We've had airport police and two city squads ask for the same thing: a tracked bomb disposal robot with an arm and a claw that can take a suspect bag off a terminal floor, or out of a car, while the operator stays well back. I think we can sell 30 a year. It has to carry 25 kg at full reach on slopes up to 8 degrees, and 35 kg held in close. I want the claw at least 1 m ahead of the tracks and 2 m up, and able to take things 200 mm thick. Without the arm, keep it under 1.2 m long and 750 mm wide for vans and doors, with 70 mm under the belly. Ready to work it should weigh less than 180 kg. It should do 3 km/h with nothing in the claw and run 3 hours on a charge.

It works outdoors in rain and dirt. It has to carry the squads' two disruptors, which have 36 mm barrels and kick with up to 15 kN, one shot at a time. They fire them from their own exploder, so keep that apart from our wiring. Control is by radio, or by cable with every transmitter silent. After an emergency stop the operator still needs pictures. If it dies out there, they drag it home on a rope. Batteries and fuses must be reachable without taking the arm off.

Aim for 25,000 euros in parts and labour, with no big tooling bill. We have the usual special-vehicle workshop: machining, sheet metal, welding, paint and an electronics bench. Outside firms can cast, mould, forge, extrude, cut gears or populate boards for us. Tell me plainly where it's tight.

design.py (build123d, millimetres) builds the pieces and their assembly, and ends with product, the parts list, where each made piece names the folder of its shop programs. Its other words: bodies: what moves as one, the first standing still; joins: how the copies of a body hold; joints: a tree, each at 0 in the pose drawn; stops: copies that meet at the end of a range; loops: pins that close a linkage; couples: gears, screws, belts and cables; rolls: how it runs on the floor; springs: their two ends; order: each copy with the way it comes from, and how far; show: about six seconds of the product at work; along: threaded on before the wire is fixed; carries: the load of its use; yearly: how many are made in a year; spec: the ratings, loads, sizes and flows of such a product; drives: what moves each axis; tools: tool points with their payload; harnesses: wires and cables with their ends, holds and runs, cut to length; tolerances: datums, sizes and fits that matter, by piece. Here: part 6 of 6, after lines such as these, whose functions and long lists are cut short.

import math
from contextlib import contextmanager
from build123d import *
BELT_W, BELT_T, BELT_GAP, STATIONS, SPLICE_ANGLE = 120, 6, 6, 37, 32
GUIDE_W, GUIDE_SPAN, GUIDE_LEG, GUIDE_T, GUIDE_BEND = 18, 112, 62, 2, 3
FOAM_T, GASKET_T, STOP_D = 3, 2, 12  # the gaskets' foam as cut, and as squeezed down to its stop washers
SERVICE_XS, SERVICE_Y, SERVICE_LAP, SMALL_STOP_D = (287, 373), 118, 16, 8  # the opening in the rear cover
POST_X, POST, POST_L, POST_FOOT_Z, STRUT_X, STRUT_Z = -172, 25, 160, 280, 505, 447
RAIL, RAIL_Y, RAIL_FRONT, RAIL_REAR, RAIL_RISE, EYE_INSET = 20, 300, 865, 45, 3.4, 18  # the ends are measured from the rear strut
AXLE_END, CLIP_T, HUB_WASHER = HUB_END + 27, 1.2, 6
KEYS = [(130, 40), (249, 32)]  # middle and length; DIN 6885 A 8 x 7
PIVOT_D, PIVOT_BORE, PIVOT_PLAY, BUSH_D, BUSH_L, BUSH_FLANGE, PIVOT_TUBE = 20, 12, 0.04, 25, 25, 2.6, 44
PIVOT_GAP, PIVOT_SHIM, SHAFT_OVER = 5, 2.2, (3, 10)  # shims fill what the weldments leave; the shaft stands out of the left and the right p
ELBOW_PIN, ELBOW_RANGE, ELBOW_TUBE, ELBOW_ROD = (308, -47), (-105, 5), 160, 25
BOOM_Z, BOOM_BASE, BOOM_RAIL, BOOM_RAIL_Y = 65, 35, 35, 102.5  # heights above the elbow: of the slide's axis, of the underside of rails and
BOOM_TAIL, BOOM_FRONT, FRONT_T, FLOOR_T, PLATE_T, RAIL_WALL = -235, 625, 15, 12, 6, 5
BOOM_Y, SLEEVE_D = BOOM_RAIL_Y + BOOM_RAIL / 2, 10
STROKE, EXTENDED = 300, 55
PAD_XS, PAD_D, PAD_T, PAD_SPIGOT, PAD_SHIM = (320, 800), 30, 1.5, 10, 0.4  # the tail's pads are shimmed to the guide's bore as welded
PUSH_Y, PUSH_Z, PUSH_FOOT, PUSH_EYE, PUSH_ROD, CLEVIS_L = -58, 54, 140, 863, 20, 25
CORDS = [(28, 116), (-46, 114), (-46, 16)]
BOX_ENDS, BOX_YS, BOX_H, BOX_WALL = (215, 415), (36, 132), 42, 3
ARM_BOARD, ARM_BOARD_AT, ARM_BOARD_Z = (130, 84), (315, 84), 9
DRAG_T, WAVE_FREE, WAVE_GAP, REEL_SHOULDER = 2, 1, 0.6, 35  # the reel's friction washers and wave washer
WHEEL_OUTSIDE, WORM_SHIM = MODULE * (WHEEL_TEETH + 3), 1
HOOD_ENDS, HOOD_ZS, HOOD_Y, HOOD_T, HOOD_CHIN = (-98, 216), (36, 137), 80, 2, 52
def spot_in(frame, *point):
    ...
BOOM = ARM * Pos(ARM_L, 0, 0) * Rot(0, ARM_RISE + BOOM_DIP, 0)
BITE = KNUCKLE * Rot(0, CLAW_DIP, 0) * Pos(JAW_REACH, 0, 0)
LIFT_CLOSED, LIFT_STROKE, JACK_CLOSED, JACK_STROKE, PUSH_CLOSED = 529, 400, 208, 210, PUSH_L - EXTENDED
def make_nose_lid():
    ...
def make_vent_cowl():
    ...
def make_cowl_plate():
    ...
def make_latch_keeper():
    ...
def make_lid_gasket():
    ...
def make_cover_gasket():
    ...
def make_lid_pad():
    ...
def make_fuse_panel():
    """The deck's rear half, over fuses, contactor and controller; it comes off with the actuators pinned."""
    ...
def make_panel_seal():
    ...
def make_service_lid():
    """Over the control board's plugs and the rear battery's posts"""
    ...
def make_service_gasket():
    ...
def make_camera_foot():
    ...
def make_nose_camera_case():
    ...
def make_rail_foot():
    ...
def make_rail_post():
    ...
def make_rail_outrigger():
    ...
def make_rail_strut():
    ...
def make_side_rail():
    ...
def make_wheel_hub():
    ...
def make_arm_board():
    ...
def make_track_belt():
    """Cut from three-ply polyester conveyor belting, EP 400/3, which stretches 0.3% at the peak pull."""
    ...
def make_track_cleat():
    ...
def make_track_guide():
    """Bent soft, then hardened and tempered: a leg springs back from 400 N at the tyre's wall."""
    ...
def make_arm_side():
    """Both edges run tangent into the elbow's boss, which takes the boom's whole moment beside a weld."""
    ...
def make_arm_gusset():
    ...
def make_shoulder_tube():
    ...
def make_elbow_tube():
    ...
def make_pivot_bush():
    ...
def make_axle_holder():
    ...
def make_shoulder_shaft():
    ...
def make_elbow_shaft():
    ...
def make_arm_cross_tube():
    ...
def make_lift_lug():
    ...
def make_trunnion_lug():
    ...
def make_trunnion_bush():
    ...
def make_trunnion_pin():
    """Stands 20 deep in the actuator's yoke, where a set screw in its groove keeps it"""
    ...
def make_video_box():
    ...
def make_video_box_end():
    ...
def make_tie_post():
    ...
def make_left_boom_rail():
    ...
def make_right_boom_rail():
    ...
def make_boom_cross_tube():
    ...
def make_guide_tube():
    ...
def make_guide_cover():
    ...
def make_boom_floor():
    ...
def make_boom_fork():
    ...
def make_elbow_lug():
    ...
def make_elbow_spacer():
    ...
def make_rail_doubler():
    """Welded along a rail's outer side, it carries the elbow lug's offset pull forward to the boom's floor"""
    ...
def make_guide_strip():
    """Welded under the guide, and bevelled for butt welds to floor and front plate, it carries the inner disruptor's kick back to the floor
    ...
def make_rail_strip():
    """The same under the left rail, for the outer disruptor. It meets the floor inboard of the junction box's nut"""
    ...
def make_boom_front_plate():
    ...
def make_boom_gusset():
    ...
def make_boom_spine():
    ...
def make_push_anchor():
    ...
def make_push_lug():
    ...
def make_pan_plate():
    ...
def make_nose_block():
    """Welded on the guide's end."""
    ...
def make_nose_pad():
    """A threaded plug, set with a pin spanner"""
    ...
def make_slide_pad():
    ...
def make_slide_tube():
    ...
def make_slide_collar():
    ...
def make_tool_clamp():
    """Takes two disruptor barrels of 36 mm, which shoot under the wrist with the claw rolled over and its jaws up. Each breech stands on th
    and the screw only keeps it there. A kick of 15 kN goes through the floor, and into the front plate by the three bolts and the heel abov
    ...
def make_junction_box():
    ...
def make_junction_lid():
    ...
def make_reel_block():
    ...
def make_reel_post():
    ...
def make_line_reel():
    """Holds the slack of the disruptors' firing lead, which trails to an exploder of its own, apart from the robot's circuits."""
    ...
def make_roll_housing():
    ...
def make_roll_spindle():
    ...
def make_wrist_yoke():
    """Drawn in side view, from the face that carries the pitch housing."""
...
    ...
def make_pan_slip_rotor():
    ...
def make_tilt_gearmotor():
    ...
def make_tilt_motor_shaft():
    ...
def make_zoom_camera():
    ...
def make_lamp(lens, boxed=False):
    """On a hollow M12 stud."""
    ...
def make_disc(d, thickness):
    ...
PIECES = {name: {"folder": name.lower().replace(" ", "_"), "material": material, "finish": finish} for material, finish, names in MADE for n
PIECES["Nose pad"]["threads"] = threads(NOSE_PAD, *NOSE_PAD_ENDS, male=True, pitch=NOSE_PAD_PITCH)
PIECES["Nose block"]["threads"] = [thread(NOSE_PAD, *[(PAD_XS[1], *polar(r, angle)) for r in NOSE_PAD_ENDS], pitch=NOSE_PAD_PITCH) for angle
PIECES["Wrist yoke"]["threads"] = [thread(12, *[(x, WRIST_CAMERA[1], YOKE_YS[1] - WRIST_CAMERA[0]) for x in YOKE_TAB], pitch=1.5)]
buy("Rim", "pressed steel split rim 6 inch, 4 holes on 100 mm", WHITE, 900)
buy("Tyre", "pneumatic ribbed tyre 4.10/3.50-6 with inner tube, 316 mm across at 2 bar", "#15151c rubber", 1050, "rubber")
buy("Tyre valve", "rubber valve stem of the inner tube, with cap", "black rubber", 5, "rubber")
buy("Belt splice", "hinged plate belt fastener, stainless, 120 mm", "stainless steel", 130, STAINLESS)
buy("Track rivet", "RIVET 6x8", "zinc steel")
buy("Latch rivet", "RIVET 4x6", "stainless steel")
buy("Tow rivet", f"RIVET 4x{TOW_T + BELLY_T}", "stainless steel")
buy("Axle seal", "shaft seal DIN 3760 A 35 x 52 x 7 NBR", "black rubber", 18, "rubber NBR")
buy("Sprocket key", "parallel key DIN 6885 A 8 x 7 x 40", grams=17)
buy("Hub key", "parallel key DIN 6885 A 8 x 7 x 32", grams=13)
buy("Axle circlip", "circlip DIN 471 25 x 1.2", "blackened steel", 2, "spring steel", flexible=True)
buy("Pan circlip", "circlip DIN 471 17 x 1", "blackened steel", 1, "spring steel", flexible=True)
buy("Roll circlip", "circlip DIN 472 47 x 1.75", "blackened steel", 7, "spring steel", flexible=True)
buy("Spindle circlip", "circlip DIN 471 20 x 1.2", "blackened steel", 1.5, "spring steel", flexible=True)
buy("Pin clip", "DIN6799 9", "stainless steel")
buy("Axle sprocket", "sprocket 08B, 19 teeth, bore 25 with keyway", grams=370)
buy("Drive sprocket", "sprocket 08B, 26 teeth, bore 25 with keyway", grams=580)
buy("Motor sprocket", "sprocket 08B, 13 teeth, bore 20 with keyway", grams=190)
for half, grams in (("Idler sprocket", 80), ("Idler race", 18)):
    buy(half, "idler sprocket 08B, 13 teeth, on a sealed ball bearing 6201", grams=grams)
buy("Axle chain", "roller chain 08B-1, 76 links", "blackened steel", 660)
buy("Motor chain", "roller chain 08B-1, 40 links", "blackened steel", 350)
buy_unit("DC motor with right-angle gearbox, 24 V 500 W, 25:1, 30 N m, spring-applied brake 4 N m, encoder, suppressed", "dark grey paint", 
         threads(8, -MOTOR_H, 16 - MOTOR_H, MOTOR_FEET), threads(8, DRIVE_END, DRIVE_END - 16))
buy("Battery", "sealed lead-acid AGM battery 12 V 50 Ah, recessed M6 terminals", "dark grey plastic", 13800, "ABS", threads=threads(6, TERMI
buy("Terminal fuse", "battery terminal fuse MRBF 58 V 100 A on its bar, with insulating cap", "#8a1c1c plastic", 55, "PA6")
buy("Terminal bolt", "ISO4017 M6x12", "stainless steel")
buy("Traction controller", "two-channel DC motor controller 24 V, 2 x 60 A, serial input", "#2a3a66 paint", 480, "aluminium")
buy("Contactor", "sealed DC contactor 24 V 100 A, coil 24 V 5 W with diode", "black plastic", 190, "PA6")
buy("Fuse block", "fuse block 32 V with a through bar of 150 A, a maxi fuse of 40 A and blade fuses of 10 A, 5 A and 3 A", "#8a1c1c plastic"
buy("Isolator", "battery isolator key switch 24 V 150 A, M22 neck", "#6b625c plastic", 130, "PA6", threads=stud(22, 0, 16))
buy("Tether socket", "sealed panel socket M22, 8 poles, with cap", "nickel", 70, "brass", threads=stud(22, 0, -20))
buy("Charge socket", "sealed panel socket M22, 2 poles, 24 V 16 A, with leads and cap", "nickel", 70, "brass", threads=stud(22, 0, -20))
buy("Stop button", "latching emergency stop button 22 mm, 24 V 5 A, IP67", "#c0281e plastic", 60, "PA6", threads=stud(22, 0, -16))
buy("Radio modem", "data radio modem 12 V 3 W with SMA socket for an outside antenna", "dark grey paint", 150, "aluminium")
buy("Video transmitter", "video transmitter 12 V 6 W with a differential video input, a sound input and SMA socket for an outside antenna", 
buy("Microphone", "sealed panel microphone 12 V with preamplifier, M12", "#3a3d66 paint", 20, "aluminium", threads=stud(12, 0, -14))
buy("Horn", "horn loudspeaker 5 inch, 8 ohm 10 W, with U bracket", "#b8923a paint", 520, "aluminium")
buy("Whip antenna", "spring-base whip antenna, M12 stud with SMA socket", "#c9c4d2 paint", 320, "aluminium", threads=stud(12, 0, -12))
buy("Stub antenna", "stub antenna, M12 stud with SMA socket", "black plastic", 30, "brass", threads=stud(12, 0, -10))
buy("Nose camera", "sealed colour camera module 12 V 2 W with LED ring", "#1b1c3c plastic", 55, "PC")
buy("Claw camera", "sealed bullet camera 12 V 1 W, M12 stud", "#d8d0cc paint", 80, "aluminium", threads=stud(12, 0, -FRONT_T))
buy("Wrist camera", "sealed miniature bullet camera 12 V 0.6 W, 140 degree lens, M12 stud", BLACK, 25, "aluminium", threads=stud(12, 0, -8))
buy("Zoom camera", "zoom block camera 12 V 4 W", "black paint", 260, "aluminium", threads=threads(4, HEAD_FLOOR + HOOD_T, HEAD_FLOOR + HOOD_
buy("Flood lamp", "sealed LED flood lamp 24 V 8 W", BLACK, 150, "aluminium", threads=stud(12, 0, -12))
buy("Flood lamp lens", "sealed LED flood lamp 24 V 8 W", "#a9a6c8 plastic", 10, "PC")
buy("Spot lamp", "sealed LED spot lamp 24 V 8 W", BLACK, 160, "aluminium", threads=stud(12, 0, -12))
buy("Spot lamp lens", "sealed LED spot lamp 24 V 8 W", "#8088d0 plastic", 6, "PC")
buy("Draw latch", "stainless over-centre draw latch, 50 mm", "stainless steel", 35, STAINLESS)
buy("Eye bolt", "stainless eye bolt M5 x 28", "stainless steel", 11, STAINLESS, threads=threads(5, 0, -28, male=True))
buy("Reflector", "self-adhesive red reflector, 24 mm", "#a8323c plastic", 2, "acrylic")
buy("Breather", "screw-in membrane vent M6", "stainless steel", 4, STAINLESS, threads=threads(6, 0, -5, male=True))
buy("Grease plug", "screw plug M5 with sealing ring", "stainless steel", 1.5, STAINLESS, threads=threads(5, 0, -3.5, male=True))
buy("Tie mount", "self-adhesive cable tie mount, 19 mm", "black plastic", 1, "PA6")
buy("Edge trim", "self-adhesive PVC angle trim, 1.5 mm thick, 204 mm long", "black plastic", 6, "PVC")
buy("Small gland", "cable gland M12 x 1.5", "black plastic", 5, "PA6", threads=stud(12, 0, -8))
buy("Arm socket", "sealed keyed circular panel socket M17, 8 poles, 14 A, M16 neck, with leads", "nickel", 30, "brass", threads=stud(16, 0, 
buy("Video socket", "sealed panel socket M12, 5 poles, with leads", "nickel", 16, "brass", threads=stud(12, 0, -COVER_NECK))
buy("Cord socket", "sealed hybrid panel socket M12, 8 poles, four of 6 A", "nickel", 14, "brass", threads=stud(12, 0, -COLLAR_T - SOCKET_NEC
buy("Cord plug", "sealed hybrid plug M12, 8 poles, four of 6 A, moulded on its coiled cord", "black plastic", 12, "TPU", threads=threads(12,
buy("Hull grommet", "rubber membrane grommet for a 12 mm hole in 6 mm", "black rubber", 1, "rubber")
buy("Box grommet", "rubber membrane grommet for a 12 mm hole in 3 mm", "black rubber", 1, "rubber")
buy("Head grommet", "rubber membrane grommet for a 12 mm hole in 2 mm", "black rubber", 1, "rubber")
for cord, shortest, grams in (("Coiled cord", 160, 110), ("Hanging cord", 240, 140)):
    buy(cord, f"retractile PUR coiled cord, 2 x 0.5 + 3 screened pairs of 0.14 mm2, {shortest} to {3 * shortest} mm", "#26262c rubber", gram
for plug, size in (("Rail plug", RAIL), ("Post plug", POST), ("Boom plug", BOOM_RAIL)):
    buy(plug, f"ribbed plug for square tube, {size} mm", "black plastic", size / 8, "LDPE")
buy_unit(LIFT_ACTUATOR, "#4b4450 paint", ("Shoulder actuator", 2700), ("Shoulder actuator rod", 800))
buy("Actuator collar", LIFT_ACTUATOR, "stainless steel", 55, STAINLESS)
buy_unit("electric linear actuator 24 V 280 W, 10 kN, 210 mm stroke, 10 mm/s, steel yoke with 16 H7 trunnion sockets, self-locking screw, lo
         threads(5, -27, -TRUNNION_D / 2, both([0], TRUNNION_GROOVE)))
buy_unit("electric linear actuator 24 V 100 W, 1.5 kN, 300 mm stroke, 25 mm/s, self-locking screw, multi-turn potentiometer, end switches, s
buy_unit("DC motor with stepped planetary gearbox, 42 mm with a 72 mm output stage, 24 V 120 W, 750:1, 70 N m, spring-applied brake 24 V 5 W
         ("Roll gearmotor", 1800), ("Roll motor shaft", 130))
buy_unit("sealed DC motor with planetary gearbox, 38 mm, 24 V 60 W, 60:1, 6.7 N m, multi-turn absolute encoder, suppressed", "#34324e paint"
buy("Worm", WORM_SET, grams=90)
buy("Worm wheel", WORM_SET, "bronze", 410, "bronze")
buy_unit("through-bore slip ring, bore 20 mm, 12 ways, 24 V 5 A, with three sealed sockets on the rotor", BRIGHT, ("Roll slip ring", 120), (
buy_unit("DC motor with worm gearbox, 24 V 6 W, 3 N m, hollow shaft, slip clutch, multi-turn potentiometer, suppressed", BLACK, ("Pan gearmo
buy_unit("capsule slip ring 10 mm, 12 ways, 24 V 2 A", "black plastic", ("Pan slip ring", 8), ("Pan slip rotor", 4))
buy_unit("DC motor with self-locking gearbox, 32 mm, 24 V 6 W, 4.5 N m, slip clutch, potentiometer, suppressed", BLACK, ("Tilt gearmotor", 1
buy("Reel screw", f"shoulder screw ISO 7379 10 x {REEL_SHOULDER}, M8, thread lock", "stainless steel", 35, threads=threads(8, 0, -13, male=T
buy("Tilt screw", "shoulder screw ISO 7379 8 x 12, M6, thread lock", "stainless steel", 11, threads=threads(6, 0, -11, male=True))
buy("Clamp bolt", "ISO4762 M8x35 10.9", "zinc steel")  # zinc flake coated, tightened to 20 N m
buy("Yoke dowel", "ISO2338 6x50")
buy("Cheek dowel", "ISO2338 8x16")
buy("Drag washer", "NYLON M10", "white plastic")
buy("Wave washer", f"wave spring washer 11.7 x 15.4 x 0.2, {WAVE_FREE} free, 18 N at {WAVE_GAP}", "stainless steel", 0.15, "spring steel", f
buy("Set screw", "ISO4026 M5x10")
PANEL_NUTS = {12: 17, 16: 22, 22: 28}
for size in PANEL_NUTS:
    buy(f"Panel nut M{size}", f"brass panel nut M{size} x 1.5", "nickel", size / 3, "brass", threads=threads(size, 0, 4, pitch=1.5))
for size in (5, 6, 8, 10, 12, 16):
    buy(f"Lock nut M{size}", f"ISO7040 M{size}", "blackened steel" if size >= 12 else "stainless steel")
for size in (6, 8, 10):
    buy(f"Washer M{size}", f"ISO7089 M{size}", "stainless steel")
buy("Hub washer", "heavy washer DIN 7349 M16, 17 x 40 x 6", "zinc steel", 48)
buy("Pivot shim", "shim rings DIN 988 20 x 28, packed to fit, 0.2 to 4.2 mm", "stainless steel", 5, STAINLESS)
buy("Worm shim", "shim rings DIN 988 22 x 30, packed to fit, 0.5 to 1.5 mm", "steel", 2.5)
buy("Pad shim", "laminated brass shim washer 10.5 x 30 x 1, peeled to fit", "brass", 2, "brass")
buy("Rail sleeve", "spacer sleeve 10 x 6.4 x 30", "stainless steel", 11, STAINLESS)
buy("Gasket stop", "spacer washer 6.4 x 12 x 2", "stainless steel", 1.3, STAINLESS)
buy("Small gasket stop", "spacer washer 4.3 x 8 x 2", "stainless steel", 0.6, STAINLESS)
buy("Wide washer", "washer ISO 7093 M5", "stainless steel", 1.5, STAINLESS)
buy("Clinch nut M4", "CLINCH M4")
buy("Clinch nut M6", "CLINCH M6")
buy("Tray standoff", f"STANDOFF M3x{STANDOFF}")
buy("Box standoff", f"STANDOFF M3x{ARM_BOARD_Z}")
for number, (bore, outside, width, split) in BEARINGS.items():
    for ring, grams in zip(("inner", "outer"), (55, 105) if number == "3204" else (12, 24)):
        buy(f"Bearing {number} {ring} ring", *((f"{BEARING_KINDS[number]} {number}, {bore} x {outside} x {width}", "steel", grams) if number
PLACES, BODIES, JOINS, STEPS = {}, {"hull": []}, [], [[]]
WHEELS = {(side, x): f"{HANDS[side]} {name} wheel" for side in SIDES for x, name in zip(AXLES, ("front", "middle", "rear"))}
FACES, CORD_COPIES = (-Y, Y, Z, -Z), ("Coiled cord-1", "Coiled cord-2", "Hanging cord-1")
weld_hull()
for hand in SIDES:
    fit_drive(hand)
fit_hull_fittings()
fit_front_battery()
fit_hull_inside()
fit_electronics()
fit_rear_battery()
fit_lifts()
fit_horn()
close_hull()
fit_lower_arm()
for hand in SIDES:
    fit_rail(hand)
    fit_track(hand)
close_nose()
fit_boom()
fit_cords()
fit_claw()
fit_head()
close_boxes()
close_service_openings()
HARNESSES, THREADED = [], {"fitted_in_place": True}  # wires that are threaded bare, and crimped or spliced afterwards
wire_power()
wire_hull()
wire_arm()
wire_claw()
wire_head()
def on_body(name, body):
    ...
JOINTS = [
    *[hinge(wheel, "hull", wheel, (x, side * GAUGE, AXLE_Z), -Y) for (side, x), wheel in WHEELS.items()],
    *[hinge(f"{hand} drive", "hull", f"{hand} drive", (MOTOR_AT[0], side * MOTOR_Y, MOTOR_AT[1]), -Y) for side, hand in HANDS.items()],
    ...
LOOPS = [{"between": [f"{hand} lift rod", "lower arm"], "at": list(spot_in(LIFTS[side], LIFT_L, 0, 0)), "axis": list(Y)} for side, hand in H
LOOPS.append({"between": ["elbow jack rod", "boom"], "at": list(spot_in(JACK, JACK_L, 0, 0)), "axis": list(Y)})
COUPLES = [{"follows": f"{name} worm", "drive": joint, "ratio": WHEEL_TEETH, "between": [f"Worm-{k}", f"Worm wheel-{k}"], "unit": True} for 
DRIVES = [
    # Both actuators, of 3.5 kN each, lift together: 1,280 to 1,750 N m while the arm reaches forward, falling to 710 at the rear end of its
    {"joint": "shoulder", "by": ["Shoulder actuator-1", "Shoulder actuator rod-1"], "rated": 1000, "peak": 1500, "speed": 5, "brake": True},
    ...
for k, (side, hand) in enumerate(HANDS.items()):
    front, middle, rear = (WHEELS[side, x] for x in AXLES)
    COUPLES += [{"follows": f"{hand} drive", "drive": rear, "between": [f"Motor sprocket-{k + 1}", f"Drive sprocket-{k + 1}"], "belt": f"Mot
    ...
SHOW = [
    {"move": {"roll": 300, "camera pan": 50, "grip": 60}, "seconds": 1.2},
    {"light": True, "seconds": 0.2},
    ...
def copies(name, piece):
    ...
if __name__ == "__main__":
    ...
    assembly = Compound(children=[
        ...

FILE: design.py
        *copies("Cover gasket", make_cover_gasket()),  # Cover gasket
        *copies("Gasket stop", make_ring(6.4, STOP_D, GASKET_T)),  # Gasket stop
        *copies("Fuse panel", make_fuse_panel()),  # Fuse panel
        *copies("Panel seal", make_panel_seal()),  # Panel seal
        *copies("Service lid", make_service_lid()),  # Service lid
        *copies("Service gasket", make_service_gasket()),  # Service gasket
        *copies("Small gasket stop", make_ring(4.3, SMALL_STOP_D, GASKET_T)),  # Small gasket stop
        *copies("Small gland", make_gland(12, 15, 22, 5.6)),  # Small gland
        *copies("Video socket", make_cover_socket(12)),  # Video socket
        *copies("Arm socket", make_cover_socket(16)),  # Arm socket
        *copies("Panel nut M16", make_panel_nut(16, PANEL_NUTS[16])),  # Panel nut M16
        *copies("Arm cross tube", make_arm_cross_tube()),  # Arm cross tube
        *copies("Lift lug", make_lift_lug()),  # Lift lug
        *copies("Arm side", make_arm_side()),  # Arm side
        *copies("Shoulder tube", make_shoulder_tube()),  # Shoulder tube
        *copies("Elbow tube", make_elbow_tube()),  # Elbow tube
        *copies("Trunnion lug", make_trunnion_lug()),  # Trunnion lug
        *copies("Arm gusset", make_arm_gusset()),  # Arm gusset
        *copies("Pivot bush", make_pivot_bush()),  # Pivot bush
        *copies("Trunnion bush", make_trunnion_bush()),  # Trunnion bush
        *copies("Video box", make_video_box()),  # Video box
        *copies("Stub antenna", make_stub_antenna()),  # Stub antenna
        *copies("Video transmitter", make_video_transmitter()),  # Video transmitter
        *copies("Video box end", make_video_box_end()),  # Video box end
        *copies("Tie post", make_tie_post()),  # Tie post
        *copies("Cap screw M6x50", make_screw("Cap screw", 6, 50)),  # Cap screw M6x50
        *copies("Shoulder shaft", make_shoulder_shaft()),  # Shoulder shaft
        *copies("Pivot shim", make_ring(PIVOT_D + 0.1, 28, PIVOT_SHIM)),  # Pivot shim
        *copies("Axle holder", make_axle_holder()),  # Axle holder
        *copies("Elbow actuator", make_elbow_actuator()),  # Elbow actuator
        *copies("Elbow actuator rod", make_rod(ELBOW_ROD, JACK_CLOSED - JACK_NUT, Plane.XZ)),  # Elbow actuator rod
        *copies("Trunnion pin", make_trunnion_pin()),  # Trunnion pin
        *copies("Side rail", make_side_rail()),  # Side rail
        *copies("Rail outrigger", make_rail_outrigger()),  # Rail outrigger
        *copies("Rail strut", make_rail_strut()),  # Rail strut
        *copies("Rail post", make_rail_post()),  # Rail post
        *copies("Rail foot", make_rail_foot()),  # Rail foot
        *copies("Post plug", make_tube_plug(POST, 2)),  # Post plug
        *copies("Rail plug", make_tube_plug(RAIL, 2)),  # Rail plug
        *copies("Eye bolt", make_eye_bolt()),  # Eye bolt
        *copies("Hub key", make_key(KEYS[1][1])),  # Hub key
        *copies("Wheel hub", make_wheel_hub()),  # Wheel hub
        *copies("Hub washer", make_ring(17, 40, HUB_WASHER)),  # Hub washer
        *copies("Lock nut M16", make_lock_nut(16)),  # Lock nut M16
        *copies("Rim", make_rim()),  # Rim
        *copies("Tyre valve", make_tyre_valve()),  # Tyre valve
        *copies("Tyre", make_tyre()),  # Tyre
        *copies("Hex bolt M10x16, thread lock", make_screw("Hex bolt", 10, 16)),  # Hex bolt M10x16, thread lock
        *copies("Track belt", make_track_belt()),  # Track belt
        *copies("Belt splice", make_belt_splice()),  # Belt splice
        *copies("Track cleat", make_track_cleat()),  # Track cleat
        *copies("Track guide", make_track_guide()),  # Track guide
        *copies("Track rivet", make_rivet(6, BELT_T + GUIDE_T)),  # Track rivet
        *copies("Nose lid", make_nose_lid()),  # Nose lid
        *copies("Vent cowl", make_vent_cowl()),  # Vent cowl
        *copies("Cowl plate", make_cowl_plate()),  # Cowl plate
        *copies("Latch keeper", make_latch_keeper()),  # Latch keeper
        *copies("Lid gasket", make_lid_gasket()),  # Lid gasket
        *copies("Lid pad", make_lid_pad()),  # Lid pad
        *copies("Camera foot", make_camera_foot()),  # Camera foot
        *copies("Nose camera case", make_nose_camera_case()),  # Nose camera case
        *copies("Button screw M4x12, thread lock", make_screw("Button screw", 4, 12)),  # Button screw M4x12, thread lock
        *copies("Nose camera", make_nose_camera()),  # Nose camera
        *copies("Draw latch", make_draw_latch()),  # Draw latch
        *copies("Latch rivet", make_rivet(4, 6)),  # Latch rivet
        *copies("Guide tube", make_guide_tube()),  # Guide tube
        *copies("Guide cover", make_guide_cover()),  # Guide cover
        *copies("Boom front plate", make_boom_front_plate()),  # Boom front plate
        *copies("Boom floor", make_boom_floor()),  # Boom floor
        *copies("Boom fork", make_boom_fork()),  # Boom fork
        *copies("Boom gusset", make_boom_gusset()),  # Boom gusset
        *copies("Boom spine", make_boom_spine()),  # Boom spine
        *copies("Right boom rail", make_right_boom_rail()),  # Right boom rail
        *copies("Left boom rail", make_left_boom_rail()),  # Left boom rail
        *copies("Boom cross tube", make_boom_cross_tube()),  # Boom cross tube
        *copies("Elbow spacer", make_elbow_spacer()),  # Elbow spacer
        *copies("Guide strip", make_guide_strip()),  # Guide strip
        *copies("Rail strip", make_rail_strip()),  # Rail strip
        *copies("Rail doubler", make_rail_doubler()),  # Rail doubler
        *copies("Elbow lug", make_elbow_lug()),  # Elbow lug
        *copies("Boom plug", make_tube_plug(BOOM_RAIL, RAIL_WALL)),  # Boom plug
        *copies("Telescope actuator", make_telescope_actuator()),  # Telescope actuator
        *copies("Telescope actuator rod", make_rod(PUSH_ROD, PUSH_CLOSED - PUSH_NUT, Plane.XY)),  # Telescope actuator rod
        *copies("Push anchor", make_push_anchor()),  # Push anchor
        *copies("Push lug", make_push_lug()),  # Push lug
        *copies("Rail sleeve", make_ring(6.4, SLEEVE_D, BOOM_RAIL - RAIL_WALL)),  # Rail sleeve
        *copies("Button screw M6x45", make_screw("Button screw", 6, 45)),  # Button screw M6x45
        *copies("Pan plate", make_pan_plate()),  # Pan plate
        *copies("Button screw M5x50", make_screw("Button screw", 5, 50)),  # Button screw M5x50
        *copies("Pan housing", make_pan_housing()),  # Pan housing
        *copies("Bearing 6903 outer ring", make_outer_ring("6903")),  # Bearing 6903 outer ring
        *copies("Bearing 6903 inner ring", make_inner_ring("6903")),  # Bearing 6903 inner ring
        *copies("Pan spindle", make_pan_spindle()),  # Pan spindle
        *copies("Pan circlip", make_clip(16.2, 21, 1, 3)),  # Pan circlip
        *copies("Pan gearmotor", make_pan_gearmotor()),  # Pan gearmotor
        *copies("Pan motor sleeve", make_pan_motor_sleeve()),  # Pan motor sleeve
        *copies("Cap screw M4x35", make_screw("Cap screw", 4, 35)),  # Cap screw M4x35
        *copies("Pan slip ring", make_pan_slip_ring()),  # Pan slip ring
        *copies("Pan slip rotor", make_pan_slip_rotor()),  # Pan slip rotor
        *copies("Reel block", make_reel_block()),  # Reel block
        *copies("Reel post", make_reel_post()),  # Reel post
        *copies("Sunk screw M5x10, thread lock", make_screw("Sunk screw", 5, 10)),  # Sunk screw M5x10, thread lock
        *copies("Tool clamp", make_tool_clamp()),  # Tool clamp
        *copies("Clamp bolt", make_screw("Cap screw", 8, 35)),  # Clamp bolt
        *copies("Cap screw M6x16, thread lock", make_screw("Cap screw", 6, 16)),  # Cap screw M6x16, thread lock
        *copies("Elbow shaft", make_elbow_shaft()),  # Elbow shaft
        *copies("Line reel", make_line_reel()),  # Line reel
        *copies("Drag washer", make_ring(10.5, 20, DRAG_T)),  # Drag washer
        *copies("Wave washer", make_ring(11.7, 15.4, WAVE_GAP)),  # Wave washer
        *copies("Reel screw", make_shoulder_screw(10, REEL_SHOULDER, 8, 13)),  # Reel screw
        *copies("Junction box", make_junction_box()),  # Junction box
        *copies("Box standoff", make_ring(3, 4.2, ARM_BOARD_Z)),  # Box standoff
        *copies("Box grommet", make_grommet(BOX_WALL)),  # Box grommet
        *copies("Breather", make_breather()),  # Breather
        *copies("Button screw M5x45", make_screw("Button screw", 5, 45)),  # Button screw M5x45
        *copies("Arm board", make_arm_board()),  # Arm board
        *copies("Claw camera", make_claw_camera()),  # Claw camera
        *copies("Reflector", make_disc(24, 3)),  # Reflector
        *copies("Slide tube", make_slide_tube()),  # Slide tube
        *copies("Slide collar", make_slide_collar()),  # Slide collar
        *copies("Nose block", make_nose_block()),  # Nose block
        *copies("Slide pad", make_slide_pad()),  # Slide pad
        *copies("Pad shim", make_ring(10.5, PAD_D, PAD_SHIM)),  # Pad shim
        *copies("Nose pad", make_nose_pad()),  # Nose pad
        *copies("Roll gearmotor", make_roll_gearmotor()),  # Roll gearmotor
        *copies("Roll motor shaft", make_roll_motor_shaft()),  # Roll motor shaft
        *copies("Roll housing", make_roll_housing()),  # Roll housing
        *copies("Roll spindle", make_roll_spindle()),  # Roll spindle
        *copies("Bearing 3204 outer ring", make_outer_ring("3204")),  # Bearing 3204 outer ring
        *copies("Bearing 3204 inner ring", make_inner_ring("3204")),  # Bearing 3204 inner ring
        *copies("Roll circlip", make_clip(41, 49.5, 1.75, 9)),  # Roll circlip
        *copies("Cap screw M6x45", make_screw("Cap screw", 6, 45)),  # Cap screw M6x45
        *copies("Spindle circlip", make_clip(19, 23.4, CLIP_T, 3)),  # Spindle circlip
        *copies("Roll slip ring", make_roll_slip_ring()),  # Roll slip ring
        *copies("Roll slip rotor", make_roll_slip_rotor()),  # Roll slip rotor
        *copies("Washer M6", make_ring(6.4, 12, 1.6)),  # Washer M6
        *copies("Button screw M6x12, thread lock", make_screw("Button screw", 6, 12)),  # Button screw M6x12, thread lock
        *copies("Coiled cord", make_coiled_cord()),  # Coiled cord
        *copies("Cord plug", make_cord_plug()),  # Cord plug
        *copies("Cord socket", make_cord_socket()),  # Cord socket
        *copies("Hanging cord", make_hanging_cord()),  # Hanging cord
        *copies("Pitch housing", make_pitch_housing()),  # Pitch housing
        *copies("Bearing 7200 outer ring", make_outer_ring("7200")),  # Bearing 7200 outer ring
        *copies("Bearing 7200 inner ring", make_inner_ring("7200")),  # Bearing 7200 inner ring
        *copies("Worm wheel", make_worm_wheel()),  # Worm wheel
        *copies("Jaw gearmotor", make_jaw_gearmotor()),  # Jaw gearmotor
        *copies("Jaw motor shaft", make_jaw_motor_shaft()),  # Jaw motor shaft
        *copies("Worm", make_worm()),  # Worm
        *copies("Worm shim", make_ring(22, 29.9, WORM_SHIM)),  # Worm shim
        *copies("Cap screw M4x12, thread lock", make_screw("Cap screw", 4, 12)),  # Cap screw M4x12, thread lock
        *copies("Grease plug", make_grease_plug()),  # Grease plug
        *copies("Gear cover", make_gear_cover()),  # Gear cover
        *copies("Bearing 6001 outer ring", make_outer_ring("6001")),  # Bearing 6001 outer ring
        *copies("Bearing 6001 inner ring", make_inner_ring("6001")),  # Bearing 6001 inner ring
        *copies("Wrist yoke", make_wrist_yoke()),  # Wrist yoke
        *copies("Wrist camera", make_wrist_camera()),  # Wrist camera
        *copies("Cap screw M6x60", make_screw("Cap screw", 6, 60)),  # Cap screw M6x60
        *copies("Yoke dowel", make_pin(6, 0, 50)),  # Yoke dowel
        *copies("Grip housing", make_grip_housing()),  # Grip housing
        *copies("Right lower finger", make_right_lower_finger()),  # Right lower finger
        *copies("Jaw hub", make_jaw_hub()),  # Jaw hub
        *copies("Jaw cross bar", make_jaw_cross_bar()),  # Jaw cross bar
        *copies("Upper finger", make_upper_finger()),  # Upper finger
        *copies("Jaw tooth", make_jaw_tooth()),  # Jaw tooth
        *copies("Jaw shaft", make_jaw_shaft()),  # Jaw shaft
        *copies("Cap screw M6x20", make_screw("Cap screw", 6, 20)),  # Cap screw M6x20
        *copies("Wide washer", make_ring(5.3, 15, 1.2)),  # Wide washer
        *copies("Button screw M5x10, thread lock", make_screw("Button screw", 5, 10)),  # Button screw M5x10, thread lock
        *copies("Left lower finger", make_left_lower_finger()),  # Left lower finger
        *copies("Finger spacer", make_finger_spacer()),  # Finger spacer
        *copies("Jaw tip bar", make_jaw_tip_bar()),  # Jaw tip bar
        *copies("Sunk screw M4x16", make_screw("Sunk screw", 4, 16)),  # Sunk screw M4x16
        *copies("Jaw pad", make_jaw_pad()),  # Jaw pad
        *copies("Tilt fork", make_tilt_fork()),  # Tilt fork
        *copies("Tilt gearmotor", make_tilt_gearmotor()),  # Tilt gearmotor
        *copies("Tilt motor shaft", make_tilt_motor_shaft()),  # Tilt motor shaft
        *copies("Tilt drive lug", make_tilt_drive_lug()),  # Tilt drive lug
        *copies("Set screw", make_pin(5, -10, 0)),  # Set screw
        *copies("Tilt idler lug", make_tilt_idler_lug()),  # Tilt idler lug
        *copies("Tilt screw", make_shoulder_screw(8, 12.2, 6, 11)),  # Tilt screw
        *copies("Head tray", make_head_tray()),  # Head tray
        *copies("Head grommet", make_grommet(HOOD_T)),  # Head grommet
        *copies("Hood seal", make_hood_seal()),  # Hood seal
        *copies("Zoom camera", make_zoom_camera()),  # Zoom camera
        *copies("Window gasket", make_window_gasket()),  # Window gasket
        *copies("Head window", make_head_window()),  # Head window
        *copies("Head hood", make_head_hood()),  # Head hood
        *copies("Lamp bracket", make_lamp_bracket()),  # Lamp bracket
        *copies("Spot lamp", make_lamp(44, boxed=True)),  # Spot lamp
        *copies("Spot lamp lens", make_disc(44, 3)),  # Spot lamp lens
        *copies("Flood lamp", make_lamp(58)),  # Flood lamp
        *copies("Flood lamp lens", make_disc(58, 3)),  # Flood lamp lens
        *copies("Junction lid", make_junction_lid()),  # Junction lid
    ])

product = {
    "name": "Tracked bomb disposal robot",
    "yearly": 30,
    "pieces": PIECES,
    "bodies": BODIES,
    "joins": JOINS,

    "joints": JOINTS,
    "stops": [{"joint": "telescope", "at": end, "between": ["Telescope actuator rod-1", "Telescope actuator-1"]} for end in (-EXTENDED, STROKE - EXTENDED)],
    "loops": LOOPS,
    "couples": COUPLES,
    "drives": DRIVES,
    # The coiled cords stretch as springs do, but carry current and no load
    "springs": [{"copy": copy, "from": ["boom", list(spot_in(BOOM, BOOM_FRONT + FRONT_T, *at))], "to": ["slide", list(spot_in(BOOM, CORD_END, *at))]} for copy, at in zip(CORD_COPIES, CORDS)],
    "rolls": {"along": [-1, 0, 0], "wheels": [[wheel, *on_body("Tyre", wheel)] for wheel in WHEELS.values()]},
    "tools": [{"on": "Jaw pad-1", "at": list(BITE.position), "payload_kg": 25}],  # at full reach, on slopes to 8 degrees
    "carries": [{"on": ["Jaw tip bar-1"], "newtons": 343}],  # 35 kg with the boom drawn in
    # Rails. Two 12 V batteries in series, each with a 100 A fuse on its post, are charged from the tail socket through 10 A. Through the isolator they feed:
    #   +24V, behind the contactor: the traction controller (2 x 60 A at peak); through 3 A, the two track brakes (J17, then 1 A each); and through 40 A, the control
    #     board's bridges (J1), which limit each lift to 10.6 A and the elbow to 14.6 A, and the trunk to the arm board's bridges (10 A; the controller shares out 7 A),
    #     where the roll brake (0.5 A) has a fuse of its own;
    #   +24V_LOGIC, ahead of it, through 5 A (J17): the head's lamps, through 1.5 A on the arm board; on each board 12 V (2 A and 1 A: cameras, radios, encoders, microphone, horn) and 3.3 V (0.5 A: processor, sensors).
    # Stop: the button (J14) and a watchdog timer, which lets go 0.1 s after the processor's last pulse, lie in series with the contactor's coil (J9) and the brake
    #   relay's. That relay has a contact in each track brake's feed, so the brakes close even while back-driven motors hold +24V up.
    # Radio silence: modem and video transmitter get their 12 V through a relay, which a link in the tether's plug holds off. At rest it puts the video on the
    #   tether, which also carries the microphone.
    # Traction controller: both drive motors. Control board: their brakes and encoders J6, J7; the controller's link J8; lifts J2, J3 and elbow J4, each with
    #   its potentiometer (the elbow with its load cell too), on MOSFET bridges; trunk J5; nose camera J10; microphone J11; tether J12; video J13; radio J15; horn J16.
    # Arm board: on DRV8245 bridges telescope J2 and roll J5, whose brake has a switch of its own; on DRV8871 bridges pan J3, tilt J4 (with head camera
    #   and lamps, through the pan slip ring), grip J6 and pitch J7 (through the roll slip ring), each with its sensor. J5 to J7 run through the coiled cords.
    #   Two relays put the head's, the claw's (J8) or the wrist's camera (J7) on the trunk; a third, on the control board, chooses between trunk and nose.
    "harnesses": HARNESSES,
    "order": STEPS[0],
    "show": SHOW,
    "tolerances": {"together": [["Wrist yoke", "Roll spindle"], ["Shoulder cheek", "Left hull side"], ["Shoulder cheek", "Right hull side"]]},  # the reamer goes through both once more before their dowel
    "spec": {"grams": 170000, "volts": 24, "watts": 300, "run_hours": 3, "use": "outdoor"},
}
